Our speech laboratory studies how people react to a machine whose lips follow its words. We need a life-size humanoid robot head that talks, listens, looks at people and moves a soft face. It stands on a bench, together with its computer.

We build and repair the heads ourselves with hand tools, two a year, so outside work must be orderable in ones and twos. Sessions last up to two hours, indoors at 15 to 30 °C, with visitors within arm's reach.

The lips must meet for "m", part for "ah", draw in for "oo" and spread for "ee". Each side must also be able to smile alone. The head should see from where it appears to look. Faces wear and are changed between studies. When the motors are switched off, the head must not drop.

Two things are given. The computer measures 90 × 103 × 35 mm, has four M3 threads at 58 × 86 mm underneath, and brings its own 19 V adapter. The bench supply gives 6 V and up to 30 A for the motors.

| Need | Target or limit |
|---|---|
| Overall height | at most 540 mm |
| Base on the bench, without cables | at most 220 mm wide, 250 mm deep |
| Mass, without supplies | at most 4 kg |
| Crown to chin | 200 to 250 mm |
| Head turn / nod / tilt | at least ±45° / ±25° / ±10° |
| Gaze sideways / up and down | at least ±20° / ±15° |
| Change of mouth width from rest | at least 8 mm narrower and wider |
| Any mouth shape to any other | within 0.2 s |
| Motor power, continuous | 60 W at 6 V |
| Stopping | one switch cuts every motor |
| Changing the face | no tools, 5 minutes |
| Parts and outside work | 3,500 US dollars a head |

**Design reasoning**

**What the lips ask for**

I start at the mouth, because it sets the number of motors. "Oo" and "ee" move the lip corners forward and back, and a smile also lifts them. One motor a corner could only follow a fixed line, so each corner gets two. The upper lip has to lift, push forward and roll. The lower lip lifts and pushes, and rides on a jaw that opens. That makes ten mouth motions. Two eyes with two axes each, four lids, four brow levers and three neck axes bring the total to 25. The jaw takes one motor at each side, so I need 26.

I first consider putting the face motors in the base and pulling the face by sheathed wires. A wire 5 mm off the nod axis changes length by 5 × 0.52 = 2.6 mm at 30°. The upper lip lifts only about 3 mm each way, so every nod would move the mouth. The motors therefore go into the head: 23 micro servos at about 13.6 g with their horns, or 0.31 kg.

The cost aim decides their kind. Bus servos at perhaps 40 dollars each would take over 1,000 of the 3,500. Hobby servos with metal gears and a potentiometer do the job, driven by two 16-channel pulse chips on one board.

I count a third of stall torque as lasting. For the micro servo that is 0.18 / 3 = 0.06 N m, or 4.3 N on a 14 mm horn and 6.7 N on a 9 mm horn. I expect the skin to pull a lip with up to 2 N.

At each corner the two servos are stacked. The lower horn carries the tail of a small holder, and a 22 mm link from the upper horn lifts it. The servo plates are splayed 30° along the cheeks, so the corners close in as they go forward. About 10 mm of travel along the plate gives 10 × sin 30° × 2 = 10 mm of mouth width. With the plates straight fore and aft, the mouth would pout without narrowing.

The jaw hinge lies 67 mm from the lower lip, and 20° of swing moves the lip about 23 mm. An 18 mm lever on a 9 mm horn gives each servo roughly 2:1.

**Eyes that see**

Each eyeball has a 15 mm radius and holds a camera with its lens in the pupil. It turns on a gimbal inside itself, so both axes cross at its centre. The lids are 1.8 mm shells standing 1 mm off the ball. I estimate that play and bending under 2 N use 0.7 mm of that gap. That leaves 0.3 mm, and a powder print can be off by as much, so each lid must be tried on its ball and eased.

**Carrying a head that leans forward**

I estimate the head at 0.95 kg, with its centre 33 mm ahead of the neck joint and 73 mm above it. Level, it nods itself with 0.95 × 9.81 × 0.033 = 0.31 N m. At 30° forward the arm is 65 mm and the moment 0.61 N m.

A serial neck, with one 0.9 N m servo for nod carrying another for tilt, would have about 0.33 N m lasting at its worst crank position. That isn't enough for 0.61 N m, and even with the weight balanced it would leave only half the torque of two servos for quick nods. I use a cross joint and two such servos whose rods rise side by side behind it. Together they nod the head, and against each other they tilt it. At the worst place they give 2 × 0.9 × 1.09 = 2.0 N m at stall and 0.65 N m lasting.

That barely covers the weight, and nothing would hold the head with the power off. An extension spring behind the neck eases both. Level, it is stretched 19.1 mm: (1 + 0.49 × 19.1) N × 35.4 mm = 0.37 N m. At full forward nod it gives 0.55 N m. What remains for the servos is about 0.1 N m in a nod, and 0.95 × 9.81 × 0.073 × sin 12° = 0.14 N m at full tilt, which their gear friction should hold.

For the turn, a 1.8 N m servo hangs under the base's top plate. Two 6805 bearings, 11 mm apart, carry the head; 0.61 N m over 11 mm is 55 N each, against a static rating of over 2,000 N. An acetal Oldham disc between horn and spindle lets the servo sit slightly off axis, so its shaft carries torque only.

The neck servos stand inside the post on the spine of a yoke. With the head off, four screws free the yoke, and it lifts out with both servos.

The longer neck rod is M2, and bare it would buckle on its core near π² × 200,000 × 0.25 / 86² = 67 N. A stalled servo pushes with 60 N at mid travel and about 80 N at full backward nod. With full tilt toward that rod as well, the horn's arm shrinks to 6.8 mm and the push grows to 0.9 / 0.0068 = 132 N. The controller only sends pulses, so it can't tell that a servo stalls, and a buckled rod could let the head lurch at a visitor. I therefore slide a brass tube over the rod, 3 mm outside and 2.1 mm inside, which fills the 64 mm between the two rod ends. Over the full length such a tube buckles at π² × 100,000 × 3.0 / 86² = 400 N; with only the M2 core inside the rod ends, about 350 N remain. The tube is thinner than the rod ends, and at the worst nod and tilt it passes the yoke with 0.7 mm to spare.

**A face that comes off**

The skin is soft platinum silicone, about 2.8 mm thick on the plain parts of the face and thicker at the lips and nose, poured cold in a printed mould. A cut mould can't pay at two a year. Gluing the skin on would rule out a five-minute change, so it hangs on magnets at 19 places: seven on skull and jaw, four on brows, four on lids and four around the mouth.

A pair of 5 × 2 mm magnets holds about 7 N, against 2 N at a brow. The lids' pairs, 4 × 1 on 4 × 0.5 mm, hold less; their pull must be measured before release. A broad smile may pull a corner with 7 N as well, so there the connector is a plug in a socket 3.5 mm deep, square to the travel. The socket takes the pull, and the magnet only keeps the plug in.

**Making two a year**

Skull, jaw, frames, lids, levers, post and panels are PA12, printed in powder. Injection moulds are out at this volume. Filament would need supports inside the lids and skull, and would leave layer lines across small pivot bosses. Powder only asks for openings to let it out. I ream or bore pivots and bearing seats afterwards, and most pivot screws go into brass inserts or aluminium horns.

Links are 2 mm aluminium, cut by laser and reamed. The longest, 82 mm and 3.6 mm wide, buckles at π² × 69,000 × 2.4 / 82² = 243 N, while its servo pushes with 20 N at stall. Spindle, cap and bushes are turned. The base is sawn 20 × 20 mm aluminium profile with a bent sheet floor, so it needs no tooling and opens with a hex key.

**Wires, assembly and service**

The servo board sits in the back of the head. The 23 face leads end there, and only a power pair, a bus cable, a USB cable and the two neck leads cross the neck, in loops tied at both ends. The rail runs through a 15 A fuse and one toggle switch at the back of the base. Speaker, microphone and USB module are in the head, and a five-inch screen is in the front panel.

I build the base first, then the top plate with its turn drive, the post, and the yoke. The head is assembled on the bench in modules: mouth frame, two eye sides, jaw. It comes down onto the yoke with the cross already in it, and flanged bushes go in from outside. Then come the spring, the rear skull, the front skull and the skin. For service the order reverses, and the skull opens with eight screws.

**Check against the brief**

| Target | Verdict |
|---|---|
| Height | met, 482 mm |
| Base | met, 180 × 220 mm; plugs and cables stand out at the sides |
| Mass | 3.5 kg estimated; to be weighed |
| Crown to chin | met, 224 mm |
| Turn / nod / tilt | met, ±50° / ±30° / ±12° |
| Gaze | met, ±25° / ±20° |
| Mouth width | about 10 mm each way; to be tested with the skin on |
| Shape change | longest crank stroke 95° / 600°/s = 0.16 s unloaded, but 0.16 / (1 − 2 × 0.014 / 0.18) = 0.19 s against 2 N, and 0.16 / (1 − 7 × 0.014 / 0.18) = 0.35 s against a steady 7 N, which would miss; softer skin or faster, stronger corner servos may be needed; to be tested with the skin on |
| Power | (23 × 0.8 + 2 × 1.8 + 2.3) A / 3 × 6 V = 49 W estimated; to be tested |
| One switch | met, it cuts all 26 servos |
| Face change | no tools; the time is to be tested |
| No drop when switched off | to be tested; if gear friction can't hold 0.14 N m, the tilt needs springs too |
| Lips meeting for "m", smile on one side | to be tested with the skin on |
| Seeing where it looks | met, a camera behind each pupil |
| Two-hour sessions | servo heat, up to 23 × 0.8 A / 3 × 6 V = 37 W in the head, to be worked out and tested at 30 °C |
| Visitors within arm's reach | open; at stall the neck closes on a finger 20 mm from its joint with at least 2.0 / 0.02 = 100 N, so it needs a guard, which isn't in the model yet |
| Given computer and supply | met, the floor's holes match at 58 × 86 mm, and the servos draw at most 24 of 30 A |
| Cost | not costed, to be priced before release; hobby servos, printed nylon, the printed mould and stock profile serve it |

Some weak spots stay open. A broad smile at 7 N exceeds the corner servo's lasting 4.3 N, so the controller may hold it only briefly. Holding it longer takes a softer skin or a stronger servo; whether brief smiles will do, the laboratory has yet to say. All servos stalling together would draw 24 A, which the fuse allows only for moments. The two jaw servos must be trimmed to each other before the second link goes on, or they fight.

design.py (build123d, millimetres) builds the pieces and their assembly, and ends with product, the parts list, where each made piece names the folder of its shop programs. Its other words: bodies: what moves as one, the first standing still; joins: how the copies of a body hold; joints: a tree, each at 0 in the pose drawn; stops: copies that meet at the end of a range; loops: pins that close a linkage; springs: their two ends; order: each copy with the way it comes from, and how far; show: about six seconds of the product at work; slings: cloth or cord fast to two bodies; yearly: how many are made in a year; spec: the ratings, loads, sizes and flows of such a product; drives: what moves each axis; harnesses: wires and cables with their ends, holds and runs, cut to length. Part 1 of 4:

FILE: design.py
"""Emo, a life-size lip-sync robot head with 26 servos, on a post and a computer base."""

import math
from bisect import bisect
from collections import defaultdict, namedtuple
from functools import cache

from build123d import *


# ---------------------------------------------------------------- form of the head
# The face looks along -y, +x is the robot's left, and the neck's axis is x = y = 0.
EYE_X, EYE_Y, EYE_Z = 35, -73, 368
EYE_R = 15
LID_GAP, LID_WALL = 1, 1.8  # all end play and a lid's bending under 2 N take 0.7 of the gap
LID_R = EYE_R + LID_GAP + LID_WALL
SKIN = 2.8
SKIN_GAP = 0.4  # between skin and skull
SKIN_ON_LID = 1.9
SHELL = 2.4  # wall of skull and jaw
SKULL_Z = 324  # lower edge of the skull
NAPE_EDGE = [(-20, SKULL_Z), (70, 340)]  # y, z: behind the ears that edge rises
SEAM_Y, SEAM_LEAN = -52, 4  # the skin's edge at SKULL_Z, and its lean backward
SEAM = Plane((0, SEAM_Y, SKULL_Z), (1, 0, 0), Vector(0, 1, 0).rotate(Axis.X, -SEAM_LEAN))

# Level sections of the head: z, half width, front y, back y, fullness of the front half.
HEAD_ROWS = [
    (258, 6, -82, 5, 2.5), (260, 15, -89, 6, 2.4), (265, 28, -94, 10, 2.3),
    (273, 40, -95, 15, 2.1), (284, 53, -94, 21, 2.0), (300, 64, -97, 30, 2.0),
    (325, 72, -98, 46, 2.2), (350, 75, -97, 61, 2.5), (370, 75, -97, 68, 2.5),
    (392, 75, -101, 70, 2.4), (415, 74, -98, 67, 2.2), (440, 68, -88, 57, 2.1),
    (460, 54, -71, 43, 2.0), (474, 34, -47, 27, 2.0), (480, 17, -25, 13, 2.0),
    (482, 3, -5, 3, 2.0),
]
BACK_FULLNESS = 2.1
# z, and the step from one lofted section to the next
SECTION_STEPS = [(258, 0.7), (266, 1.4), (335, 1.4), (390, 2), (425, 4), (460, 3.5), (476, 1.7), (482, 0.2)]
# Relief of the face. Nose: z, height, half width.
NOSE_ROWS = [
    (314, 0, 6), (318, 2, 6), (321, 8, 7), (324, 16, 8), (328, 21, 10), (332, 22, 10),
    (338, 20, 10), (347, 15, 9), (358, 9, 8), (368, 5, 8), (380, 2, 10), (396, 0, 13),
]
# Lips: x, z of the crest, height, and half depth below and above the crest.
UPPER_LIP_ROWS = [(0, 305.8, 6.8, 9, 6), (6, 307.2, 6.4, 9, 5.4), (13, 305, 5, 7, 5), (19, 301, 2, 4.5, 4.5),
                  (25, 298, 0, 3, 3)]
LOWER_LIP_ROWS = [(0, 288, 9, 6.5, 9), (8, 288.5, 8.5, 6.5, 9), (14, 291, 6, 6, 7), (20, 295.5, 1.8, 4.5, 4),
                  (25, 298, 0, 3, 3)]
# Soft mounds and hollows: x, z, half width, half height, height, steepness of the flank.
MOUNDS = [
    (0, 304, 22, 22, 5, 1),  # muzzle
    (0, 312, 3.5, 5, -0.6, 1),  # philtrum
    (22, 298, 5, 4, -1.2, 1),  # corner of the mouth
    (0, 270, 13, 9, 2.5, 1),  # chin
    (38, 340, 19, 20, 2, 1),  # cheek
    (51, 356, 12, 11, 2, 1),  # cheekbone
    (20, 370, 10, 13, -7.5, 1),  # inner eye socket
    (33, 378, 13, 9, -1.5, 1),  # eye socket
    (53, 374, 10, 14, 2, 1),  # its outer rim
    (42, 393, 17, 8, 2, 1),  # brow
    (8, 322, 3.5, 2, -4, 1),  # nostril
]
NOSE_WING = (9, 327, 7.5, 7, 9.5, 1.7)
NOSTRIL_AT, NOSTRIL = (8, 321.5), (2.6, 1.1)  # x, z and half axes; open, so that sound reaches the microphone
# Edges of the openings: x, z, and how wide and deep the skin rolls into them there.
# Half the mouth, from the middle of the upper lip's bow round the corner to the middle of the lower lip.
MOUTH_EDGE = [(0, 300.3, 3.6, 4.5), (2.5, 300.7, 3.8, 4.5), (5.5, 301.1, 4, 4.5), (9.5, 300.8, 3.6, 4.5),
              (14, 299.9, 3, 4), (17.2, 299, 2.2, 3), (19.2, 298.4, 1.8, 2), (20, 297.8, 2, 1.8),
              (19.2, 297.2, 1.8, 2), (17.2, 296.4, 2.2, 3), (14, 295.5, 3, 4), (9.5, 294.7, 4, 4.5),
              (5, 294.5, 4.4, 4.5), (0, 294.4, 4.4, 4.5)]
# The left eye, from its inner corner over the upper lid.
EYE_EDGE = [(22, 365.4, 2, 2.4), (22.6, 366.8, 2.2, 2.4), (25, 369.4, 2.8, 2), (29, 371.6, 3, 2), (35, 372.8, 3, 2),
            (41, 372.4, 3, 2), (46, 371.2, 3, 2), (49.4, 369.9, 2.2, 2), (50.6, 368.9, 1.8, 2),
            (49.8, 367.5, 2, 2), (47, 364.8, 2.6, 2), (42, 362.4, 2.4, 2), (36, 361.6, 2, 2),
            (30, 362.2, 2.4, 2), (25.5, 363.5, 2.8, 2), (23, 364.4, 2.2, 2.4)]
# The roll's profile: shares of its width beside the edge, and of its depth under the skin's outside.
ROLL = [(1.5, -0.7), (1.35, -0.3), (1.05, -0.08), (0.7, 0.06), (0.4, 0.22), (0.17, 0.46), (0.04, 0.74), (0, 1.1),
        (0, 1.6)]

# The ear in its own plane: its rim from the lobe round the back to the front, and the middle of its bowl.
EAR = Plane((71, -27, 345), (1, 1, 0), (1, -1, 0.2))
EAR_RIM = [(-3, -17), (8, -17), (18, -13), (27, -2), (33, 11), (35, 23),
           (31, 32), (23, 34), (13, 29), (5, 19), (-1, 6), (-6, -8)]
EAR_BOWL, EAR_ROLL, EAR_PROUD = (12, 3), 2.2, 1  # radius of the rim; its front stands so far off the skull
# Rings from the ear's root up to its rim: share of the way from rim to bowl, depth under the rim.
EAR_BACK = [(0.55, 21), (0.5, 17), (0.42, 13.5), (0.33, 10.5), (0.24, 8), (0.16, 6), (0.1, 4.4), (0.05, 3),
            (0.02, 1.8), (0.004, 0.8)]
HELIX, HELIX_ENDS = (3.4, 4), ((2, 8), (17, -14))  # width and height of the rolled rim, and where it runs out
# Folds and hollows, each along a line of points: u, v, half width, height.
EAR_FOLDS = [
    [(10, -6, 2.6, 3), (16, -2, 2.3, 3), (20, 4, 2.4, 3.4), (23, 12, 2.6, 3.6), (24, 20, 2.6, 3.4),
     (24, 27, 2.6, 2)],  # antihelix
    [(21, 7, 2.2, 3.4), (17, 12, 2.2, 3.4), (13, 16, 2, 3), (9, 19, 2, 2)],  # its lower fork
    [(3, 12, 2.2, 4), (6, 8, 2, 4), (11, 6, 1.8, 1)],  # root of the helix
    [(1, 1, 3.6, 6), (1, -1, 3.6, 7)],  # tragus
    [(9, -6, 2.8, 4), (11, -5, 2.8, 4.4)],  # antitragus
    [(1, -13, 5.5, 5), (7, -12, 6, 5.5), (14, -11, 4.5, 3.6)],  # lobe
]
EAR_HOLLOWS = [
    [(4, -6, 1.8, 2), (8, 0, 3.4, 5), (13, 5, 5, 7)],  # notch and bowl
    [(17, 22, 3.2, 3), (19, 17, 2, 1.5)],  # between the forks
]

# ---------------------------------------------------------------- servos, links and fasteners
# Case length, width, depth under and height over the ears' seat, axis from the near end, length over the ears,
# pitch of the ear holes along and across, hole, collar diameter and height, spline, horn face over the seat,
# horn's thickness, stall torque (N m), speed (degrees a second).
Servo = namedtuple("Servo", "length width down up near ears pitch across hole collar collar_h spline face horn "
                   "torque speed")
MICRO = Servo(22.8, 12.2, 15.9, 6.8, 6.1, 32.3, 27.8, 0, 2.2, 11.6, 4, 4.8, 15, 2.7, 0.18, 600)
MINI = Servo(35.5, 15, 20, 9.2, 8, 48, 42, 10, 2.2, 11.6, 1.6, 4.8, 15, 4, 0.9, 500)
STANDARD = Servo(40.4, 20, 26.7, 10, 10.1, 54.5, 49.5, 10, 3.2, 13, 1.6, 5.9, 16.6, 3, 1.8, 330)
EAR_THICK = 2.5
LEAD_UP = 4  # the lead leaves the case this far over its bottom
# Way for a servo's lead through its window: depth and width of the notch, and the play at the window's far end.
LEAD_WAYS = {MICRO: (0.8, 3.6, 0.5), MINI: (2, 4.4, 0.25), STANDARD: (2.5, 5, 0.25)}
LONG_HORN, SHORT_HORN = 14, 9
LINK_THICK, LINK_EYE, LINK_WIDE = 2, 3.1, 3.6
LINK_PLAY = 0.25  # at each side of a link
KNEE, KNEE_D, PIVOT_INSERT_D = 4, 6, 3  # a pivot screw's boss, and the brass M2 insert in it
PIVOT_D, PIVOT_FIT = 3, 0.03  # every pivot's bore is reamed
PIVOT_SHOULDER, CORNER_SHOULDER, WIDE_SHOULDER, AXLE_SHOULDER = LINK_THICK + 2 * LINK_PLAY, 4, 5, 8
PRINT_PLAY, CASE_PLAY, END_PLAY = 0.3, 0.25, 0.2
REAMED_PRESS, BORED_PRESS = 0.03, 0.08  # a bearing's seat is this much under its ring
PILOT = {2: 1.6, 2.9: 2.3}  # for thread-forming screws
CLEAR = {2: 2.4, 2.9: 3.4, 3: 3.4, 5: 5.5}
INSERT_D, INSERT_L, SHORT_INSERT_L = 4, 5, 3
PIN_D = 2
PIN_BORE, PIN_SEAT = PIN_D + PIVOT_FIT, PIN_D - REAMED_PRESS
# A pair of magnets pulls with about 7 N, the skin at a brow or lip with 2 N. The skin's magnet sits in a socket.
MAGNET_D, MAGNET_H, SOCKET = 5, 2, 0.8
# A button's brim lies in the middle of the skin, and the silicone runs through its holes
BUTTON_BRIM, BUTTON_HUB = (14, 1.9, 2.8), (7.2, 0.9, 2.8)  # diameter, and from where to where over the magnet's face
BUTTON_HOLES, BUTTON_HOLE_D, BUTTON_PITCH = 8, 1.8, 10
BALL_D, BALL_WIDE, BALL_BORE, ROD_END_L, ROD_STOP = 4.8, 6, 2.05, 11, 5.5

# ---------------------------------------------------------------- mechanism of the head; points are (y, z)
PLATE = 4
FRAME_X = 24  # outer face of a side frame
LANE_X = FRAME_X + MICRO.face  # horn faces outside the side frames
INNER_X = FRAME_X - PLATE - MICRO.face  # horn faces between them
# The mouth frame's cheeks turn in along the face, so that the lip corners close in as they go forward.
# All sizes of a corner's drive are in its cheek's plane.
SPLAY = 30
CHEEKS = {side: Plane.XY.rotated((0, 0, -side * SPLAY)) for side in (1, -1)}
CORNER_X = 59  # face of the lower horn; the upper one lies a holder's thickness further out
CORNER_LIFT_X = CORNER_X + CORNER_SHOULDER - LINK_PLAY
CHIN_X = -4  # seat of the servos in the chin
DECK_Z, FRAME_TOP = 316, 440
FOOT_Y, BRIDGE_Y = (-24, 24), (-27, 4)  # screws under and on a side frame

# A crank: the servo's axis, its horn, the link's length, the pin that it moves, and about where the horn points.
Crank = namedtuple("Crank", "axis horn link pin way")
UP, DOWN, AHEAD, BACK = (0, 1), (0, -1), (-1, 0), (1, 0)
EYE = (EYE_Y, EYE_Z)
EYE_WALL, EYE_BACK, IRIS_D, LENS_D, IRIS_SEAT = 1.5, 3, 12.5, 5, -10
# The gimbal turns on a shoulder screw through both tines of a fork, and the eyeball on one at each pole.
FORK, GIMBAL_REACH, GIMBAL_PIN, EYE_LEVER = (3.5, 6.5), 10.5, (4.5, -8), 11
GIMBAL_HALF, FORK_SHOULDER = FORK[0] - END_PLAY, sum(FORK)
EYE_POLE = (GIMBAL_REACH + END_PLAY, GIMBAL_REACH + PIVOT_SHOULDER - END_PLAY)
CAMERA_LEAD_Z, GIMBAL_EYE_Z, GIMBAL_EYE_D = 3.2, 4.5, 3.6  # the camera's wires pass over the axle
LID_LEVER, LID_LUG, LID_BACK = 20.5, 122, 124  # radius of the lug; degrees from the front to lug and rear edge
LID_EDGE = {1: 13, -1: 21}  # degrees by which the upper and the lower lid stand open
LID_BEVEL = 1.1  # the lid's edge thins toward the eyeball
# At each corner of the eye a web of the skin runs in to the eyeball, and the shutting lids pass it by a slot.
# Their sections about the lids' axle: x from the eye's centre and radius
CORNER_WEBS = [[(-12.2, 9.6), (-13.8, 18), (-15.4, 18), (-13.3, 8.1)], [(14.3, 6.1), (16.8, 14), (18.4, 14), (15.1, 4)]]
WEB_SLOTS = [[(-11.4, 7.6), (-13, 16), (-15.4, 16), (-13.6, 7.6)], [(12.2, 1), (16.4, 14), (19, 14), (19, 1)]]
WEB_ARC = {1: 20, -1: 24}  # degrees above and below the front
# Each lid has two knuckles on the axle, one at each side of the frame's arm: x from the eye's centre
LID_KNUCKLES = {1: [(-33, -31), (-20.9, -18.9)], -1: [(-30.8, -28.8), (-18.7, -16.7)]}
LID_ARM = (EYE_X + LID_KNUCKLES[-1][0][1] + END_PLAY, EYE_X + LID_KNUCKLES[1][1][0] - END_PLAY)
KNUCKLE_D, LID_AXLE_L, LID_YOKE = 6.4, 18, 90  # the yoke joins the knuckles over so many degrees
LID_CONNECTOR, LID_CONNECTOR_AT = (13, 1.4, 6), 36  # width, thickness, height; degrees from the front
LID_PEG_D, LID_PEG_HOLE, LID_PEG_X = 2, 2.5, 4.5
LID_MAGNET, EYELID_MAGNET = (4, 1), (4, 0.5)  # in the shell, and in the skin's connector
LID_PIN = (-LID_LEVER * math.cos(math.radians(LID_LUG)), LID_LEVER * math.sin(math.radians(LID_LUG)))
BROW_LEVER, BROW_PIN, BROW_WIDE, BROW_HUB = 35, 18, 6, AXLE_SHOULDER - 2 * LINK_PLAY
INNER_BROW_AT, OUTER_BROW_AT = (-58, 394), (-49, 399)
JAW_AT, JAW_LEVER = (-34, 310), 18
EYE_PITCH = Crank((-29, 352.5), SHORT_HORN, 42, (EYE_Y + GIMBAL_PIN[0], EYE_Z + GIMBAL_PIN[1]), UP)
EYE_YAW = Crank((-27, 379), SHORT_HORN, 46, EYE, DOWN)
UPPER_LID = Crank((2, 403), LONG_HORN, 64, (EYE_Y + LID_PIN[0], EYE_Z + LID_PIN[1]), DOWN)
LOWER_LID = Crank((2, 366.5), LONG_HORN, 64, (EYE_Y + LID_PIN[0], EYE_Z - LID_PIN[1]), DOWN)
INNER_BROW = Crank((-58, 416), LONG_HORN, 22, (INNER_BROW_AT[0] - BROW_PIN, INNER_BROW_AT[1]), AHEAD)
OUTER_BROW = Crank((-52, 430), SHORT_HORN, 30, (OUTER_BROW_AT[0] - BROW_PIN, OUTER_BROW_AT[1]), AHEAD)
JAW = Crank((8, 325), SHORT_HORN, 42, (JAW_AT[0], JAW_AT[1] + JAW_LEVER), UP)
LIP_LIFT = Crank((-72, 338.5), LONG_HORN, 22, (-95, 317), AHEAD)
LIP_PUSH = Crank((-72, 338.5), SHORT_HORN, 22, (-95, 323), DOWN)
LIP_ROLL = Crank((-14, 339), SHORT_HORN, 82, (-95, 338), UP)
# Five-bars: one crank lifts the holder's knee by a link, the other carries the holder's tail itself.
CORNER_LIFT = Crank((-30, 322), LONG_HORN, 22, (-46.7, 299.5), AHEAD)
CORNER_PULL = Crank((-30, 308), LONG_HORN, 18, CORNER_LIFT.pin, DOWN)
CORNER_SEATS = {CORNER_LIFT: CORNER_LIFT_X - MICRO.face, CORNER_PULL: CORNER_X - MICRO.face}
CHIN_LIFT = Crank((-60, 290), SHORT_HORN, 12, (-70, 277), AHEAD)
CHIN_PUSH = Crank((-49, 277), SHORT_HORN, 27, CHIN_LIFT.pin, UP)
ROCKER_AT, ROCKER_HALF, LIP_ARM = (-92.2, 289.5), 5, 4
# The lower lip's holder is cranked, so the lip twists it. A gusset fills the crank: its plan and its z
LIP_GUSSET = [(11, -62.5), (7, -62.5), (3, -69), (3, -76), (-2, -76), (-2, -87), (2, -87), (11, -78)]
LIP_GUSSET_Z, LIP_BEAM_D = (272.5, 279.5), 7.6  # the beam runs from the knee to the tail
ROCKER_SWING, ROCKER_STOP = 8, 3  # degrees each way; the stops lie so far above and below the pin
# Middle of each magnet's face, where a connector meets its holder.
UPPER_LIP_FACE, LOWER_LIP_FACE = (0, -98, 306), (0, -97.7, ROCKER_AT[1])
CORNER_FACE = (CORNER_X + LINK_PLAY + 1 + MAGNET_H, -55, 299)
# A corner's connector is a plug with a brim. It stands square to the corner's travel, so that its socket takes
# the 7 N of a broad smile, and the magnets only keep it in.
PLUG_D, PLUG_DEEP, PLUG_BRIM, PLUG_BOSS = 7, 3.5, (10, 1), 9.2
CONNECTOR, MAGNET_PROUD = (10, 2.9, 7.2), 1  # width, depth from the magnet's face, height
TEETH_TAB, TEETH_POST = (5, -76, 315), (27, -56, 283)  # screws of the upper and the lower row
CHIN_FLOOR, CHIN_TOE, CHIN_THICK, CHIN_SCREWS = 266, -75, 8, [(-2, -57), (-7, -71.5)]
JAW_ANGLE, JAW_BLEND = (-47, 278.5), 17  # where the jaw's upper edge turns up into the ramus
JAW_OUTLINE = [(-52, 250), (-50, 264), (-27, 302), (-25, 310), (-27, 318), (-34, 323), (JAW_ANGLE[0], 322), JAW_ANGLE,
               (-110, 281), (-110, 250)]
JAW_HOLES, JAW_HOLE_D = [(-46, 281), (-76, 276)], 1.5
JAW_PLAN = [(0, -120), (70, -120), (70, -68), (39, -22), (0, -22)]  # the rami turn in behind the skin
# A rib inside each ramus runs from the chin up to the hinge's boss: x, y, z along its inner front edge
JAW_RIB = [(18, -59, 267), (LANE_X - PLATE, -40, 296), (LANE_X - PLATE, -39, JAW_AT[1])]
SEAM_SCREWS = [(55, 338), (34, 451)]  # x, z
SEAM_LUG = (25, 12)  # reach from its screw out into the wall, and width
WINDOW_Y, BROW_ARCH = -57, [(80, 416), (42, 418), (24, 426), (10, 437), (0, 440)]  # x, z
FOREHEAD_SEAM = 0.5  # the forehead is printed in one with the cheeks, and its seam is a groove
SKULL_SCREW = (44, 24, 338)
NOSE_SCREW = (8, -86, 353)
# The room for the upper lip's holder follows its swing, and leaves the flanks that carry the tip of the nose.
HOLDER_ROOM, HOLDER_BLEND = [(-100.5, 347), (-101, 335), (-105, SKULL_Z), (-80, SKULL_Z), (-80, 347)], 2
MICROPHONE_AT, MICROPHONE, BOOT_D = (-15, -85, 350), (6, 2.7), 7.6
SPEAKER_Y, SPEAKER_D, BRIDGE_THICK = -48, 36, 3
HUB_AT, HUB_HOLES = (0, 12, FRAME_TOP + 6), (28, 18)
SKULL_MAGNETS = [(458, 0), (425, 52), (425, -52), (348, 42), (348, -42)]  # z, degrees from the front
JAW_MAGNETS = [(274.5, 25), (274.5, -25)]  # their buttons lie wholly inside the skin's edge
BOARD_Y, BOARD_Z, BOARD_SIZE, BOARD_HOLES, BOARD_THICK = 24, 392, (80, 88), (44, 74), 1.6

# Ranges from the pose as drawn. Each lid opens to 30 degrees, and each lip corner travels about 10 mm each way,
# which makes the mouth 10 mm narrower or wider.
# The controller stops short of where lid meets lid, or lip meets lip.
RANGES = {"neck yaw": [-50, 50], "neck pitch": [-30, 30], "neck roll": [-12, 12], "jaw": [-4, 16],
          "eye pitch": [-20, 20], "eye yaw": [-25, 25], "upper lid": [-17, 30], "lower lid": [-21, 9],
          "brow": [-10, 6], "corner lift": [-32, 25], "corner push": [-50, 45],
          "upper lip lift": [-12, 12], "upper lip push": [-16, 2], "upper lip roll": [-24, 6],
          "lower lip lift": [-11, 14], "lower lip push": [-5, 35]}

# ---------------------------------------------------------------- neck
CROSS_Z, CROSS, CROSS_H = 300, 16, 12
SMALL_BEARING, YAW_BEARING = (5, 10, 4), (25, 37, 7)  # MR105 and 6805: bore, outside, width
LUG_R, LUG_THICK, LUG_GAP = 7.5, 5.5, 1
SPACER_FIT, SPACER_PLAY, SPACER_BORE, SPACER_FLANGE, SPACER_LEAD = 0.02, 0.1, 3.1, (6.2, 1), 0.3
SPACER_D, SPACER_L = SMALL_BEARING[0] - SPACER_FIT, LUG_GAP + LUG_THICK + SPACER_PLAY
CROSS_SEAT, JAW_SEAT = CROSS / 2 + LUG_GAP + LUG_THICK, LANE_X - PLATE + LUG_THICK  # mouths of the bearing seats
# The neck's two servos stand upright in the post, one over the other, on the two faces of the yoke's spine.
# Their rods rise to the head behind the cross: the left (1) and the right one.
NECK_PIN, NECK_HORN, NECK_Y = (18, 305), 15, 7.5
NECK_RODS = {1: 41, -1: 86}
# A tube between the ends of the longer rod, which would buckle under a stalled servo: outside, length, bore
ROD_SLEEVE = (3, NECK_RODS[-1] - 2 * ROD_END_L, 2.1)
NECK = {side: Crank((NECK_Y, NECK_PIN[1] - long), NECK_HORN, long, NECK_PIN, BACK) for side, long in NECK_RODS.items()}
NECK_X, SPINE_RAIL, SPINE_FOOT = 3, (8, 15.8, 20.5), 184  # servos' seat; rail's half width, front and back
ROD_BOSS, LOCK_NUT = (11, NECK_X + MINI.face), 4  # for the neck's rods; ISO 10511 M2 across flats
ROD_BOSS_BORE = 2.2  # ISO 273 fine for M2
DECK_RIB = (25, 28)  # x
POST_HALF, POST_Y, POST_CORNERS, POST_TOP, POST_WALL = 30, (-3, 34), (8, 12), 281, 2.5
# Three ribs run up the post's front: x, radius, and radius of their sweep. They draw back to the throat (y, z),
# so that the jaw opens fully in the deepest nod.
POST_RIBS, THROAT = [(0, 14, 220), (20, 8, 900), (-20, 8, 900)], (-6.5, 260)
POST_GROOVE = (11, 28)  # width and floor of the groove for the balance spring
POCKET_AT, POCKET = (10.5, 267), (18, 22)  # in each side of the post, over the upper servo
YOKE_HALF, YOKE_FRONT, ROD_NOTCH = 27, -12, (17.5, 10, 25)  # the notch: its floor, front and back
YOKE_SCREWS, YOKE_SPOT, YOKE_PEG, YOKE_PEG_D = [(20.6, -2.7), (12, 29)], 2, (18, 30.5), 2.5
LEAD_HOLE = (11, 6.5)  # passes the neck servos' plugs
NOD_STOP_Z = 285.8  # the head's lugs meet the yoke just past their range
SPRING_EYES, SPRING_EYE_D, SPRING_LUG = ((35, 309), (38, 248)), 2, 2.4  # y, z on the head and on the post
SPRING_WIRE, SPRING_D, SPRING_FREE, SPRING_COILS = 0.8, 7, 40, 36  # 0.49 N/mm from 1 N
FLANGE_D, FLANGE_THICK, FLANGE_GAP, FLANGE_PITCH = 100, 5, 1, 60
SPINDLE_D, SPINDLE_THICK, SPINDLE_PILOT, COLLAR_D, JOURNAL_FIT = 70, 5, (16, 3), 28, 0.01
CAP_THICK, CAP_PITCH, CAP_TAP, CAP_SPOT, CAP_LEAD = 7, 17, 9, (6, 3), 0.4
YAW_HORN, CAP_SLOT, CAP_SLOT_DEEP = (26, 8), 8.1, 3.5
OLDHAM_WEB, OLDHAM_GAP = 4, 0.8  # between the disc's slot and its tongue; between the disc and the cap

# ---------------------------------------------------------------- base
PROFILE, RAIL, FOOT_H = 20, 140, 5
SLOT, SLOT_LIP, SLOT_FLOOR, CORE_D, TAP_DEEP = 6.2, 1.8, 6.1, 4.2, 14  # 20 x 20 profile, slot 6
HALF = RAIL / 2 + PROFILE
MID = HALF - PROFILE / 2
FLOOR_Z = FOOT_H + PROFILE
FRAME_Z = FOOT_H + RAIL + PROFILE
TOP_Z = FRAME_Z + 5
UNDER_HEAD, SPOT_D = 2.5, 10  # wall under an M5 head, and its counterbore
TOP_SCREW, FLOOR_SCREW = 30, 59
UPPER_BEARING_Z, LOWER_BEARING_Z = FRAME_Z - 7, FRAME_Z - 18
YAW_SPACER = (COLLAR_D, YAW_BEARING[0] + 0.1,
              UPPER_BEARING_Z - LOWER_BEARING_Z - YAW_BEARING[2])  # outside, bore, length
LOWER_SEAT = YAW_BEARING[2] + 0.2  # the spacer places the lower bearing, not its shoulder
OLDHAM_Z = LOWER_BEARING_Z - CAP_THICK - OLDHAM_GAP - OLDHAM_WEB
YAW_SEAT_Z = OLDHAM_Z - STANDARD.face
YAW_SCREWS = (116, 26)  # beside the flange
YAW_FOOT_Z, YAW_PLATE = 158, 7.5
FLANGE_WELL = (FLANGE_D + 4, 1)  # diameter, depth
CABLE_HOLE = (14, 60, 22, 13)  # x, y, length, width
PANEL_LEAN, PANEL_WALL, PANEL_BEVEL = 6, 2.5, 2
CREASE_Z = FLOOR_Z + 10  # the panel stands upright on the sill, and leans back from here on
PANEL = Plane((0, -HALF - PROFILE, CREASE_Z), (1, 0, 0), Vector(0, -1, 0).rotate(Axis.X, -PANEL_LEAN))
SCREEN_AT, SCREEN, SCREEN_HOLES, SCREEN_DEEP = (-24, 48), (112, 72), (113, 85), 3.4
SHEET, BEND_R, FLOOR_HALF, FLOOR_Y, UPSTAND = 2.5, 2.5, 86, (-68, 88), (64, 50)
COMPUTER_AT, COMPUTER, COMPUTER_HOLES = (37.5, 0), (90, 103, 35), (58, 86)
POWER_AT, POWER_SIZE, POWER_HOLES, STANDOFF = (-40, -24), (60, 84), (52, 76), 6
ANCHOR_AT = (-MID, -RAIL / 2, 94)  # its screw, behind the front right upright
SWITCH_AT, SWITCH_D, SWITCH_HOLE = (-45, 36), 12, 12.3  # x, height over the floor

# ---------------------------------------------------------------- boards and cable ties
# The servo board's sockets J1, J2, ... face the back of the head. For each side: the servo, x, and z from the middle.
EDGE_X, EDGE_PITCH = 36, 9.4
EDGE_SOCKETS = {"jaw": -4, "upper lip": -2, "eye pitch": -1, "lower lid": 0, "eye yaw": 1, "upper lid": 2,
                "inner brow": 3, "outer brow": 4}
HEADER_SPOTS = [("neck", 10, -20), ("lower lip", 23, -20), ("corner push", 10, -9), ("corner lift", 23, -9),
                *((name, EDGE_X, row * EDGE_PITCH) for name, row in EDGE_SOCKETS.items())]
LIP_SERVOS = {"left lower lip": "lower lip push", "right lower lip": "lower lip lift",
              "left upper lip": "upper lip lift", "right upper lip": "upper lip push"}
HEADERS = {LIP_SERVOS.get(f"{side} {name}", f"{side} {name}"): (s * x, z)
           for s, side in ((1, "left"), (-1, "right")) for name, x, z in HEADER_SPOTS}
HEADERS["upper lip roll"] = (-EDGE_X, -3 * EDGE_PITCH)
# A tie holds a bundle of that radius on a bridge, which stands on the face reach away, toward foot.
Tie = namedtuple("Tie", "at along foot radius reach")
DECK_TIE = Tie((0, -11, 323), (0, 1, 0), (0, 0, -1), 3, 7)
REAR_TIE = Tie((-4, 23, 326), (0, 1, 0), (0, 0, -1), 3, 10)
NAPE_TIE = Tie((14, 41, 318), (0, 1, -3), (0, -3, -1), 4.2, 14)
NECK_TIE = Tie((-13, POST_Y[1] + 2.5, 238), (0, 1, 0), (0, 0, -1), 1.7, 6)
LOOP_TIE = Tie((-14, 38, 317), NAPE_TIE.along, NAPE_TIE.foot, 1.7, 11)
CHIN_TIE = Tie((CHIN_X - CHIN_THICK - 5, -43, 291), (0, 0.5, 1), (1, 0, 0), 1.6, 5)
CAMERA_TIE = Tie((14.5, -24, 399), (0, 0, 1), (1, 0, 0), 1, 5.5)
BROW_TIE = Tie((29.5, 10, 418), (0, 1, 0), (-1, 0, 0), 1.2, 5.5)
LIP_TIE = BROW_TIE._replace(at=(29.5, 9, 346))
HUB_TIE = Tie((31, 11, 384), (0, 0, -1), (-1, 0, 0), 1.5, 7)
YAW_TIE = Tie((-16, 28, YAW_SEAT_Z - 3), (0, 0, -1), (0, -1, 0), 3.8, 8)
SUPPLY_TIE = Tie((-MID, 11 - RAIL / 2, 112), (-1, 0, 0), (0, -1, 0), 5, 9.5)
BASE_TIE = Tie((CABLE_HOLE[0], CABLE_HOLE[1] - 2, FRAME_Z - 7), (0, 0, -1), (0, -1, 0), 4.2, 8)


# ---------------------------------------------------------------- plain features
def rod(start, end, d):
    start, end = Vector(start), Vector(end)
    return Solid.make_cylinder(d / 2, (end - start).length, Plane(start, z_dir=end - start))


def across(xs, at, d):
    """A cylinder along x through the point (y, z)."""
    return rod((xs[0], *at), (xs[1], *at), d)


def block(xs, ys, zs):
    spans = (xs, ys, zs)
    return Solid.make_box(*(abs(b - a) for a, b in spans), Plane(tuple(min(span) for span in spans)))


def slab(xs, outline):
    """A plate across x with an outline of points (y, z)."""
    return Solid.extrude(Face(Wire.make_polygon([(xs[0], *p) for p in outline])), (xs[1] - xs[0], 0, 0))


def web(xs, radius, *path):
    """A flat bar across x along a path of points (y, z), with a round boss at each."""
    bars = [across(xs, p, 2 * radius) for p in path]
    for a, b in zip(path, path[1:]):
        y, z = (0.9 * radius * v / math.dist(a, b) for v in (a[1] - b[1], b[0] - a[0]))
        bars.append(slab(xs, [(p[0] + s * y, p[1] + s * z) for p, s in ((a, 1), (b, 1), (b, -1), (a, -1))]))
    return bars


def seat(mouth, way, d, deep, lead=0.4):
    """A blind bore with a lead-in chamfer."""
    cone = Solid.make_cone(d / 2 + lead, d / 2, lead, Plane(mouth, z_dir=way))
    return [rod(mouth, Vector(mouth) + Vector(way) * deep, d), cone]


def bearing_seat(mouth, way):
    """The reamed seat of an MR105 bearing, with a shoulder for its outer ring and a way for the spacer."""
    _, outside, wide = SMALL_BEARING
    return [*seat(mouth, way, outside - REAMED_PRESS, wide), rod(mouth, Vector(mouth) + Vector(way) * LUG_THICK, 7)]


def magnet_pocket(face, way=(0, 1, 0)):
    """The pocket behind a magnet's face, and the socket before it."""
    return rod(Vector(face) - Vector(way) * MAGNET_H, Vector(face) + Vector(way) * MAGNET_H, MAGNET_D + PRINT_PLAY)


def tie_bridge(tie):
    plane = Plane(tie.at, tie.along, tie.foot)
    return plane * (block((-4, 4), (-2, 2), (tie.radius, tie.reach + 1.5)) - block((-1.7, 1.7), (-3, 3),
                                                                                   (tie.radius + 1.6,
                                                                                    tie.radius + 3.2)))


def both(shapes):
    return [*shapes, *(shape.mirror(Plane.YZ) for shape in shapes)]


def cut(shapes):
    add(shapes, mode=Mode.SUBTRACT)


def corners(pitch):
    return [(sx * pitch[0] / 2, sy * pitch[1] / 2) for sx in (-1, 1) for sy in (-1, 1)]


def behind_seam(by=0):
    return SEAM * block((-200, 200), (-300, 300), (by, 300))


def on_seam(x, z, behind):
    return SEAM.from_local_coords((x, SKULL_Z - z, behind))


def horn_tip(crank, skew=0):
    """Where horn and link meet; skew is how far the link's ends lie apart across x."""
    (y, z), span = crank.axis, math.dist(crank.axis, crank.pin)
    toward = math.atan2(crank.pin[1] - z, crank.pin[0] - y)
    spread = math.acos((crank.horn**2 + span**2 - crank.link**2 + skew**2) / (2 * crank.horn * span))
    turn = max(toward + spread, toward - spread, key=lambda a: math.cos(a) * crank.way[0] + math.sin(a) * crank.way[1])
    return y + crank.horn * math.cos(turn), z + crank.horn * math.sin(turn)


def leverage(crank, at, span):
    """The ratios of a four-bar over the range of its lever, which turns about at."""
    ratios = []
    for turn in range(span[0], span[1] + 1):
        pin = (Vector(crank.pin) - at).rotate(Axis.Z, turn) + at
        tip = Vector(horn_tip(crank._replace(pin=(pin.X, pin.Y))))
        ratios.append(abs((pin - at).cross(pin - tip).Z / (tip - crank.axis).cross(pin - tip).Z))
    return ratios


def servo_seat(crank, x, out, lead=1):
    """The plane under a servo's ears: its horn looks along out (x), and its lead leaves along lead (y)."""
    return Plane((x, *crank.axis), (0, lead, 0), (out, 0, 0))


def ear_holes(size):
    return sorted({(size.near - size.length / 2 + x, y) for x, y in corners((size.pitch, size.across))})


def servo_window(plane, size=MICRO, screw=2, deep=PLATE):
    """The window for a servo's case with a lead-in, the notch for its lead, and the pilot holes for its screws."""
    notch, wide, play = LEAD_WAYS[size]
    half, xs, zs = size.width / 2 + CASE_PLAY, (size.near - size.length - play, size.near + CASE_PLAY), (-size.down, 0)
    side = [(half + 0.3, 0), (half, -0.5), (half, zs[0] - CASE_PLAY)]
    window = slab(xs, side + [(-y, z) for y, z in side[::-1]])
    way = block((size.near, size.near + notch), (-wide / 2, wide / 2), zs)
    return [plane * s for s in (window, way, *(rod((*p, 0), (*p, -deep), PILOT[screw]) for p in ear_holes(size)))]


def side_servos(side):
    """The seat of each servo on the left (1) or the right (-1) side frame."""
    outer, inner = side * FRAME_X, side * (FRAME_X - PLATE)
    seats = {c: servo_seat(c, outer, side) for c in (JAW, EYE_PITCH, LOWER_LID, EYE_YAW, UPPER_LID, OUTER_BROW)}
    seats[INNER_BROW] = servo_seat(INNER_BROW, inner, -side)
    for crank, lead in [(LIP_LIFT, -1)] if side > 0 else [(LIP_PUSH, -1), (LIP_ROLL, 1)]:
        seats[crank] = servo_seat(crank, inner, -side, lead)
    return seats


def corner_seat(crank, side):
    """The seat of one of a lip corner's two servos."""
    return Plane(CHEEKS[side].location * servo_seat(crank, side * CORNER_SEATS[crank], side).location)


def neck_seat(side):
    """The seat of the left (1) or the right neck servo; its lead leaves upward."""
    return Plane((side * NECK_X, *NECK[side].axis), (0, 0, 1), (side, 0, 0))


def brow_pivots(side):
    return [Vector(side * (INNER_X + BROW_WIDE / 2), *INNER_BROW_AT),
            Vector(side * (LANE_X - BROW_WIDE / 2), *OUTER_BROW_AT)]


@cache
def skin_magnet(z, turn):
    """The floor of a socket in the shell, where a pair of magnets meets; its z looks outward."""
    ray = Axis((0, -10, z), Vector(0, -1, 0).rotate(Axis.Z, turn))
    point, normal = min(face_form(SKIN + SKIN_GAP).find_intersection_points(ray), key=lambda hit: hit[0].Y)
    return Plane(point - normal * SOCKET, z_dir=normal)


# ---------------------------------------------------------------- sculpted bodies
def read(rows, at):
    """The sizes between two rows of a table, on a curve that never overshoots."""
    at = min(max(at, rows[0][0]), rows[-1][0])
    k = min(bisect([r[0] for r in rows], at), len(rows) - 1) - 1

    def slope(j, i):
        spans = [(rows[m], rows[m + 1]) for m in (max(j - 1, 0), min(j, len(rows) - 2))]
        (p, g), (q, h) = [((b[i] - a[i]) / (b[0] - a[0]), b[0] - a[0]) for a, b in spans]
        mean = (p * h + q * g) / (g + h)
        return math.copysign(min(abs(mean), 2.5 * abs(p), 2.5 * abs(q)), p) if p * q > 0 else 0

    a, b = rows[k], rows[k + 1]
    h = b[0] - a[0]
    t = (at - a[0]) / h
    return [
        (1 - t) ** 2 * ((1 + 2 * t) * a[i] + t * h * slope(k, i))
        + t * t * ((3 - 2 * t) * b[i] + (t - 1) * h * slope(k + 1, i))
        for i in range(1, len(a))
    ]


def loop(points):
    """A smooth closed line through points, in two halves."""
    count, halves = len(points), []
    for first, last in ((0, count // 2), (count // 2, count)):
        steps = list(range(first, last + 1))
        ways = [(points[(k + 1) % count] - points[k - 1]) / 2 for k in (first, last)]
        halves.append(Edge.make_spline([points[k % count] for k in steps], ways, parameters=steps, scale=False))
    return Wire(halves)


def from_crown(z):
    """A measure of height along which the crown's sections change evenly."""
    return -math.sqrt(max(HEAD_ROWS[-1][0] + 0.1 - z, 0))


@cache
def head_rows(depth):
    """The head's table, shrunk by depth all round."""
    rows = [(from_crown(z), half, -front, back, fullness) for z, half, front, back, fullness in HEAD_ROWS]
    if not depth:
        return rows
    low, high, shrunk = HEAD_ROWS[0][0], HEAD_ROWS[-1][0], []
    for z, *_ in HEAD_ROWS:
        z += (depth + 1) * (low + high - 2 * z) / (high - low)
        turns = map(math.radians, range(-90, 91, 3))
        near = [(read(rows, from_crown(z + depth * math.sin(a))), depth * math.cos(a)) for a in turns]
        shrunk.append((from_crown(z + depth), *(min(row[i] - less for row, less in near) for i in range(3)),
                       read(rows, from_crown(z))[3]))
    return shrunk


def head_row(z, depth):
    """Half width, front, back and fullness of the section that lies depth under the outside."""
    return read(head_rows(depth), from_crown(z + depth))


def mound(x, z, at_x, at_z, wide, high, height, steep):
    """Height of a mound and of its mirror image."""
    spots = {at_x, -at_x}
    return sum(height * math.exp(-((((x - c) / wide) ** 2 + ((z - at_z) / high) ** 2) ** steep)) for c in spots)


def blend(a, b, radius):
    """The greater of two heights, with a fillet between them."""
    return max(a, b) + max(radius - abs(a - b), 0) ** 2 / (4 * radius)


def face_front(x, z, plain, depth):
    """How far the face stands before the neck's axis, where the plain head stands at plain."""
    x = abs(x)
    height, half = read(NOSE_ROWS, z)
    if depth:  # the skin's inside and the skull follow only the large forms
        height = -blend(-height, -read(NOSE_ROWS, z - depth)[0], 0.3 * height + 0.01)
        front = plain + sum(mound(x, z, *m) for m in MOUNDS if m[2] > 8)
        front += height * (1 - depth / 25) * math.exp(-((x / (half - 0.7 * depth)) ** 2))
    else:
        flank = 0.25 * min(max((z - NOSE_WING[1]) / 12, 0), 1)
        ridge = height * ((1 - flank) * math.exp(-((x / half) ** 2.6)) + flank * math.exp(-((x / half / 1.8) ** 2)))
        front = plain + sum(mound(x, z, *m) for m in MOUNDS)
        front += (ridge**4 + mound(x, z, *NOSE_WING) ** 4) ** 0.25
        for rows in (UPPER_LIP_ROWS, LOWER_LIP_ROWS):
            crest, height, below, above = read([(-rows[1][0], *rows[1][1:]), *rows], x)
            if rows is UPPER_LIP_ROWS and z > crest:  # hollow from the lip's border up to the nose
                front += height / (1 + ((z - crest) / above) ** 2 / 2) ** 2
            else:
                front += height * math.exp(-(abs((z - crest) / (above if z > crest else below)) ** 2.3))
    if depth <= SKIN:  # the skin bulges over the lids
        ball = LID_R + SKIN_GAP + (0 if depth else SKIN_ON_LID)
        off = math.hypot(x - EYE_X, z - EYE_Z)
        edge = min(off, 0.85 * ball)
        front = blend(front, math.sqrt(ball**2 - edge**2) - 1.6 * (off - edge) - 0.1 * (off - edge) ** 2 - EYE_Y, 2.5)
    return front


def quarter(half, deep, fullness, turn):
    """A point of a section's outline, turn radians from the middle line."""
    s, c = math.sin(turn), math.cos(turn)
    r = (abs(s) ** fullness + abs(c) ** fullness) ** (-1 / fullness)
    return half * r * s, deep * r * c


def levels(depth, coarse):
    """Heights of the sections, coarse times as far apart as on the skin's outside."""
    low, high = HEAD_ROWS[0][0], HEAD_ROWS[-1][0]
    out = [low]
    while out[-1] < high:
        out.append(out[-1] + read(SECTION_STEPS, out[-1])[0] / 20)
    count = round(len(out) / 20 / coarse)
    shares = [(out[(len(out) - 1) * k // count] - low) / (out[-1] - low) for k in range(count + 1)]
    inset = depth + 1 if depth else 0
    return [low + inset + share * (high - low - 2 * inset) for share in shares]


@cache
def face_form(depth):
    """The front half of the head, depth under the skin's outside."""
    count, coarse = (22, 2) if depth > SKIN else (34, 1.4 if depth else 1)
    turns = [math.pi / 2 * (0.42 * k / count + 0.58 * (k / count) ** 5) for k in range(-count, count + 1)]
    sections = []
    for z in levels(depth, coarse):
        half, front, _, fullness = head_row(z, depth)
        points = [quarter(half, front, fullness, a) for a in turns]
        points = [(x, y + (face_front(x, z, y, depth) - y) * min(y / 40, 1)) for x, y in points]
        line = Edge.make_spline([(x, -y, z) for x, y in points], parameters=turns)
        sections.append(Wire([line, Edge.make_line(line @ 1, line @ 0)]))
    return Solid.make_loft(sections)


@cache
def skull_form(depth):
    """The whole plain head above the jaw, depth under its outside."""
    sections = []
    for z in levels(depth, 2.5):
        if z > SKULL_Z - 35:
            half, front, back, fullness = head_row(z, depth)
            turns = [math.radians(a) for a in range(0, 360, 15)]
            points = [quarter(half, *((front, fullness) if math.cos(a) > 0 else (back, BACK_FULLNESS)), a)
                      for a in turns]
            sections.append(Wire([Edge.make_spline([(x, -y, z) for x, y in points], periodic=True,
                                                   parameters=list(range(25)))]))
    return Solid.make_loft(sections)


def skin_y(x, z):
    """Where the skin's outside lies, seen from the front."""
    half, front, _, fullness = head_row(z, 0)
    return -face_front(x, z, front * (1 - abs(x / half) ** fullness) ** (1 / fullness), 0)


def rolled_opening(edge, front, back):
    """The funnel by which the skin rolls into an opening, from y = front to y = back."""
    profiles, end = [], len(ROLL) + 5
    for k, (_, _, wide, deep) in enumerate(edge):
        before, here, after = (Vector(edge[(k + step) % len(edge)][:2]) for step in (-1, 0, 1))
        out = ((here - before).normalized() + (after - here).normalized()).normalized().rotate(Axis.Z, 90)
        spots = [(here + out * wide * beside, deep * under) for beside, under in ROLL]
        rows = [(step, p.X, p.Y, skin_y(p.X, p.Y) + depth) for step, (p, depth) in enumerate(spots, 3)]
        profiles.append([(0, *rows[0][1:3], front), *rows, (end, *rows[-1][1:3], back)])
    rings = [[read(rows, step / 3) for rows in profiles] for step in range(3 * end + 1)]
    return Solid.make_loft([loop([Vector(x, y, z) for x, z, y in ring]) for ring in rings])


@cache
def skin_openings():
    """Mouth, eyes and nostrils."""
    lips = MOUTH_EDGE + [(-x, *rest) for x, *rest in MOUTH_EDGE[-2:0:-1]]
    with BuildPart() as nostril:
        with BuildSketch(Plane.XZ.offset(-EYE_Y)), Locations(NOSTRIL_AT):
            Ellipse(*NOSTRIL)
        extrude(amount=60)
    return [rolled_opening(lips, -120, -88), *both([rolled_opening(EYE_EDGE, -98, -76), nostril.part])]


# ---------------------------------------------------------------- skin, skull and jaw
# Shells and frames share the product's origin, since they are all cut from one form.
def skin_pads():
    """The connectors' pads inside the skin: (pad, pocket) for each."""
    wide, deep, high = CONNECTOR
    brows = [tuple(p - (0, BROW_LEVER, 0)) for side in (1, -1) for p in brow_pivots(side)]
    pads = []
    for x, y, z in (UPPER_LIP_FACE, LOWER_LIP_FACE, *brows):
        xs, zs = (x - wide / 2 - 0.3, x + wide / 2 + 0.3), (z - high / 2 - 0.3, z + high / 2 + 0.3)
        pads.append((block(xs, (y - deep - 12, y - deep), zs), block(xs, (y - deep, y + 5), zs)))
    x = CORNER_FACE[0] + PLUG_DEEP + END_PLAY + PLUG_BRIM[1]
    for side, cheek in CHEEKS.items():
        pads.append(tuple(cheek * across((side * x, side * end), CORNER_FACE[1:], PLUG_BRIM[0] + 0.6)
                          for end in (x + 5, x - 5)))
    return pads


def on_lid(way):
    """Turns a lid connector from straight ahead onto the upper (1) or the lower lid."""
    return Rot(-way * LID_CONNECTOR_AT, 0, 0)


def lid_pads():
    """The same for the four connectors in the skin's eyelids."""
    wide, thick, high = LID_CONNECTOR
    pad = block((-wide / 2 - 0.3, wide / 2 + 0.3), (-LID_R - 4, -EYE_R / 2), (-high / 2 - 0.3, high / 2 + 0.3))
    pocket = pad & Solid.make_sphere(LID_R + thick)
    places = [Pos(side * EYE_X, *EYE) * on_lid(way) for side in (1, -1) for way in (1, -1)]
    return [(place * pad, place * pocket) for place in places]


def corner_webs():
    start = Plane.XY.rotated((180 - WEB_ARC[1], 0, 0))
    sections = [start * Face(Wire.make_polygon(outline)) for outline in CORNER_WEBS]
    return both([Pos(EYE_X, *EYE) * Solid.revolve(section, sum(WEB_ARC.values()), Axis.X) for section in sections])


def skin_buttons():
    button = make_skin_button()
    return [skin_magnet(*spot) * button for spot in SKULL_MAGNETS + JAW_MAGNETS]


@cache
def skin_room():
    """What the skin encloses: the form of its mould's core."""
    pads = skin_pads() + lid_pads()
    with BuildPart() as room:
        add(face_form(SKIN))
        cut([pad for pad, _ in pads] + corner_webs())
        add([pocket for _, pocket in pads])
        add([skin_magnet(*spot) * magnet_pocket((0, 0, 0), (0, 0, 1)) for spot in SKULL_MAGNETS + JAW_MAGNETS])
    return room.part


def make_face_skin():
    outside, room, openings, buttons = face_form(0), skin_room(), skin_openings(), skin_buttons()
    with BuildPart() as skin:
        add(outside)
        cut(behind_seam())
        cut(room)
        cut(openings + buttons)
    return skin.part


def fold(u, v, line):
    """Height of a rounded ridge that runs along a line of points (u, v, half width, height)."""
    heights = []
    for a, b in zip(line, line[1:]):
        t = ((u - a[0]) * (b[0] - a[0]) + (v - a[1]) * (b[1] - a[1])) / math.dist(a[:2], b[:2]) ** 2
        *at, half, height = (p + (q - p) * min(max(t, 0), 1) for p, q in zip(a, b))
        heights.append(height * math.exp(-((math.dist((u, v), at) / half) ** 2.4)))
    return max(heights)

def ear_height(u, v, inset):
    """Height of the ear's outside over its plane, inset from the rim."""
    spot = EAR.from_local_coords((u, v))
    half, front, _, fullness = head_row(spot.Z, 0)
    skull = (half * (1 - abs(spot.Y / front) ** fullness) ** (1 / fullness) - spot.X) / EAR.z_dir.X
    start, end = map(Vector, HELIX_ENDS)
    rolled = HELIX[1] * (1 + math.tanh((end - start).normalized().cross(Vector(u, v) - start).Z / 3)) / 2
    folds = [rolled * math.exp(-((inset / HELIX[0]) ** 5)), *(fold(u, v, line) for line in EAR_FOLDS)]
    height = blend(-1.6, skull + EAR_PROUD, 6) + sum(h**5 for h in folds) ** 0.2
    height = blend(height - sum(fold(u, v, line) for line in EAR_HOLLOWS), skull + 0.6, 1.5)
    return height - EAR_ROLL + math.sqrt(EAR_ROLL**2 - max(EAR_ROLL - inset, 0) ** 2)


def ear():
    outline, bowl, count = Edge.make_spline([Vector(p) for p in EAR_RIM], periodic=True), Vector(EAR_BOWL), 60
    fine = [tuple(outline @ (k / (10 * count))) for k in range(10 * count)]
    rim = [Vector(p) for p in fine[::10]]

    def lifted(p):
        spot = tuple(p)
        return p + (0, 0, ear_height(p.X, p.Y, min(math.dist(spot, q) for q in fine)))

    crests, root = [lifted(p).Z for p in rim], EAR_BACK[0][1]
    rings = [[p + (bowl - p) * share + (0, 0, crest * (1 - depth / root) - depth) for p, crest in zip(rim, crests)]
             for share, depth in EAR_BACK]
    shares = (0, 0.007, *(k / 26 - 0.012 for k in range(1, 24)))
    rings += [[lifted(p + (bowl - p) * share) for p in rim] for share in shares]
    a, b, c = rings[-1][::count // 3]
    rings[-1] = [p.project_to_plane(Plane(a, z_dir=(b - a).cross(c - a))) for p in rings[-1]]
    return Solid.make_loft([EAR * loop(points) for points in rings])


def seam_lugs(front, back):
    """The lugs for the seam's screws: each runs from its round end into the wall at its full width."""
    reach, wide = SEAM_LUG
    with BuildPart() as lugs:
        with BuildSketch(SEAM.offset(front)):
            with Locations([(x + reach / 2, SKULL_Z - z) for x, z in SEAM_SCREWS]):
                SlotCenterToCenter(reach, wide)
        extrude(amount=back - front)
    return list(lugs.solids())


def make_rear_skull():
    x, y, z = SKULL_SCREW
    ledges = [block((x - 5, 80), (y - 5, y + 5), (z, z + 8))]
    lugs = seam_lugs(-1, 8)
    with BuildPart() as room:
        add(skull_form(SHELL))
        add(behind_seam(3), mode=Mode.INTERSECT)
        add(skull_form(SKIN + SKIN_GAP + SHELL + 1))  # leaves the step that the skin ends against
        cut(both(ledges + lugs))
    with BuildPart() as skull:
        add([skull_form(0), *both([ear()])])
        add(behind_seam(), mode=Mode.INTERSECT)
        cut(slab((-120, 120), [(-120, 200), (-120, SKULL_Z), *NAPE_EDGE, (NAPE_EDGE[1][0], 200)]))
        cut(room.part)
        cut(both([rod(on_seam(*spot, 0), on_seam(*spot, 6.5), INSERT_D) for spot in SEAM_SCREWS]))
        cut(both([rod(SKULL_SCREW, (x, y, z + 8), INSERT_D)]))
    return skull.part


def magnet_seats(spots):
    """The bosses inside a shell, and the pockets in them."""
    boss, pocket = rod((0, 0, 0), (0, 0, -MAGNET_H - 1.2), MAGNET_D + 3.5), magnet_pocket((0, 0, 0), (0, 0, -1))
    return [[skin_magnet(*spot) * shape for spot in spots] for shape in (boss, pocket)]


def make_front_skull():
    x, y, z = NOSE_SCREW
    bosses, pockets = magnet_seats(SKULL_MAGNETS)
    lugs = seam_lugs(-3, 1)
    with BuildPart() as room:
        add(face_form(SKIN + SKIN_GAP + SHELL))
        cut(both(lugs))
        cut(both([rod(NOSE_SCREW, (x, -110, z), 7)]))
        cut(bosses)
    with BuildPart() as groove:
        add(block((-80, 80), (WINDOW_Y - 2 * FOREHEAD_SEAM, WINDOW_Y - FOREHEAD_SEAM), (400, 480)))
        cut(face_form(SKIN + SKIN_GAP + FOREHEAD_SEAM))
    with BuildPart() as skull:
        add(face_form(SKIN + SKIN_GAP))
        cut(groove.part)
        cut([behind_seam(), block((-120, 120), (-140, 20), (200, SKULL_Z))])
        cut(room.part)
        with BuildSketch(Plane.XZ.offset(-WINDOW_Y)):
            with BuildLine():  # round eyes and brows, beside the bridge of the nose and under the forehead's arch
                Polyline(BROW_ARCH[-1], (0, 384), (8, 384), (9, 362), (13, 355), (20, 346), (44, 346), (48, 353),
                         (80, 353), BROW_ARCH[0])
                Spline(*BROW_ARCH, tangents=((-1, 0), (-1, 0)))
            make_face()
            with Locations((33, SKULL_Z - 1)):
                Ellipse(16, 14)  # arch over the lip corner's crank
            mirror(about=Plane.YZ)
        extrude(amount=70, mode=Mode.SUBTRACT)
        with BuildSketch(Plane.YZ) as relief:
            Polygon(*HOLDER_ROOM, align=None)
            fillet(relief.vertices().sort_by_distance(HOLDER_ROOM[0])[0], HOLDER_BLEND)
        extrude(amount=10, both=True, mode=Mode.SUBTRACT)
        cut(rod(MICROPHONE_AT, Vector(MICROPHONE_AT) - (0, 20, 0), 4))
        for spot in SEAM_SCREWS:
            cut(both([rod(on_seam(*spot, 0), on_seam(*spot, -3), CLEAR[3]),
                      rod(on_seam(*spot, -3), on_seam(*spot, -40), 6.4)]))
        cut(both([rod(NOSE_SCREW, (x, y - 2, z), CLEAR[2]), rod((x, y - 2, z), (x, -120, z), 4.4)]))
        cut(pockets)
    return skull.part


def make_jaw():
    x, y, z = TEETH_POST
    lever = (LANE_X - PLATE, LANE_X)
    bosses, pockets = magnet_seats(JAW_MAGNETS)
    with BuildPart() as rib:
        for corner in JAW_RIB:
            with BuildSketch(Plane(corner)):
                Rectangle(40, 40, align=Align.MIN)
        loft(ruled=True)
    with BuildPart() as room:
        add(face_form(SKIN + SKIN_GAP + SHELL))
        with BuildSketch():
            Polygon(*[(max(x - 1.2 * SHELL, 0), y) for x, y in JAW_PLAN], align=None)
            mirror(about=Plane.YZ)
        extrude(amount=SKULL_Z, mode=Mode.INTERSECT)
        cut(both([across((lever[0], 80), JAW_AT, 14), rod(TEETH_POST, (x, y, 255), 6)]))
        cut(both([rib.part]))
        cut(block((CHIN_X - CHIN_THICK - 1, 4), (-78, -45), (255, CHIN_FLOOR)))
        cut(bosses)
    with BuildPart() as jaw:
        add(face_form(SKIN + SKIN_GAP))
        with BuildSketch(Plane.YZ) as side:
            Polygon(*JAW_OUTLINE, align=None)
            fillet(side.vertices().sort_by_distance(JAW_ANGLE)[0], JAW_BLEND)
        extrude(amount=90, both=True, mode=Mode.INTERSECT)
        with BuildSketch():
            Polygon(*JAW_PLAN, align=None)
            mirror(about=Plane.YZ)
        extrude(amount=SKULL_Z, mode=Mode.INTERSECT)
        cut(room.part)
        cut(block((-7, 7), (-110, -80), (269.5, 290)))  # notch for the lower lip's holder
        cut([across((-90, 90), at, JAW_HOLE_D) for at in JAW_HOLES])
        add(both([*web(lever, 3.2, JAW_AT, JAW.pin), rod(TEETH_POST, (x, y, z - 5), 5.6)]))
        cut(both([*bearing_seat((JAW_SEAT, *JAW_AT), (-1, 0, 0)), across((JAW_SEAT, 80), JAW_AT, 11)]))
        cut(both([across(lever, JAW.pin, PIVOT_INSERT_D)]))
        cut(both([rod(TEETH_POST, (x, y, z - 5.5), PILOT[2])]))
        bed = [(-45, CHIN_FLOOR), (CHIN_TOE - 0.5, CHIN_FLOOR), (CHIN_TOE - 3.5, CHIN_FLOOR + 3), (-45, CHIN_FLOOR + 3)]
        cut(slab((CHIN_X - CHIN_THICK - 0.5, 3), bed))  # seat of the chin bracket
        for p in CHIN_SCREWS:
            cut([rod((*p, 255), (*p, CHIN_FLOOR), CLEAR[2]), rod((*p, 255), (*p, CHIN_FLOOR - 2), 4.4)])
        cut(pockets)
    return jaw.part


def tooth_row(half, front, back, edge, root, widths):
    """Teeth side by side along a quarter of an ellipse, from the middle outward, and their mirror images."""
    arch = Edge.make_ellipse(half, back - front, Plane((0, back, 0)), start_angle=270, end_angle=360)
    teeth, run = [], 0
    for k, wide in enumerate(widths):
        at = (run + wide / 2) / arch.length
        thick = 1.5 + 0.25 * k
        crown = block((0.1 - wide / 2, wide / 2 - 0.1), (-thick, thick), (edge, root))
        teeth.append(Plane(arch @ at, arch % at, (0, 0, 1)) * crown.fillet(1.2, crown.edges()))
        run += wide
    return both(teeth)


def make_upper_teeth():
    x, y, z = TEETH_TAB
    with BuildPart() as teeth:
        with BuildSketch(Plane.XY.offset(306)):
            with Locations((0, y)):
                Ellipse(22.5, 14.5)
                Rectangle(60, 30, align=(Align.CENTER, Align.MIN), mode=Mode.SUBTRACT)
        extrude(amount=4)
        add(tooth_row(20, -88.8, y, 299.6, 308, (8, 6.5, 6, 5.5)))
        add(both([block((x - 3.5, x + 3.5), (y - 2, y), (308, z + 3.5))]))
        cut(both([rod(TEETH_TAB, (x, y - 2, z), CLEAR[2])]))
    return teeth.part


def make_lower_teeth():
    (x, y, z), back, inner = TEETH_POST, -77.2, MICRO.down - CHIN_X + 0.5
    with BuildPart() as teeth:
        with BuildSketch(Plane.XY.offset(z + 2)):
            with Locations((0, back)):
                Ellipse(21.5, 10.7)
                Ellipse(16, 7, mode=Mode.SUBTRACT)
                Rectangle(60, 30, align=(Align.CENTER, Align.MIN), mode=Mode.SUBTRACT)
        extrude(amount=4)
        add(tooth_row(19, -85.7, back, 294.8, 287, (5.5, 5.5, 5.5, 5)))
        with BuildSketch(Plane.XY.offset(z)):  # its arms pass between the chin's servos and the lip corners
            Polygon((17, back), (17, -82), (19.6, -82), (24, -74.2), (24, y), (inner, y), (inner, back), align=None)
            mirror(about=Plane.YZ)
        extrude(amount=4)
        add(both([block((inner, x + 3.5), (y - 3.5, y + 3.5), (z, z + 2))]))
        cut(both([rod(TEETH_POST, (x, y, z + 2), CLEAR[2])]))
    return teeth.part


# ---------------------------------------------------------------- frames of the head
def spring_eye(at, *root):
    """A gusset from two points (y, z) of its root to the eye that the balance spring is hooked in."""
    xs, (y, z) = (-SPRING_LUG / 2, SPRING_LUG / 2), at
    way = math.copysign(1, root[1][1] - z)
    add([across(xs, at, SPRING_EYE_D + 5), slab(xs, [*root, (y + 2, z + way * 2.5), (y - 2, z - way * 2.5)])])
    cut([shape for x in xs for shape in seat((x, *at), (-math.copysign(1, x), 0, 0), SPRING_EYE_D, xs[1], 0.8)])
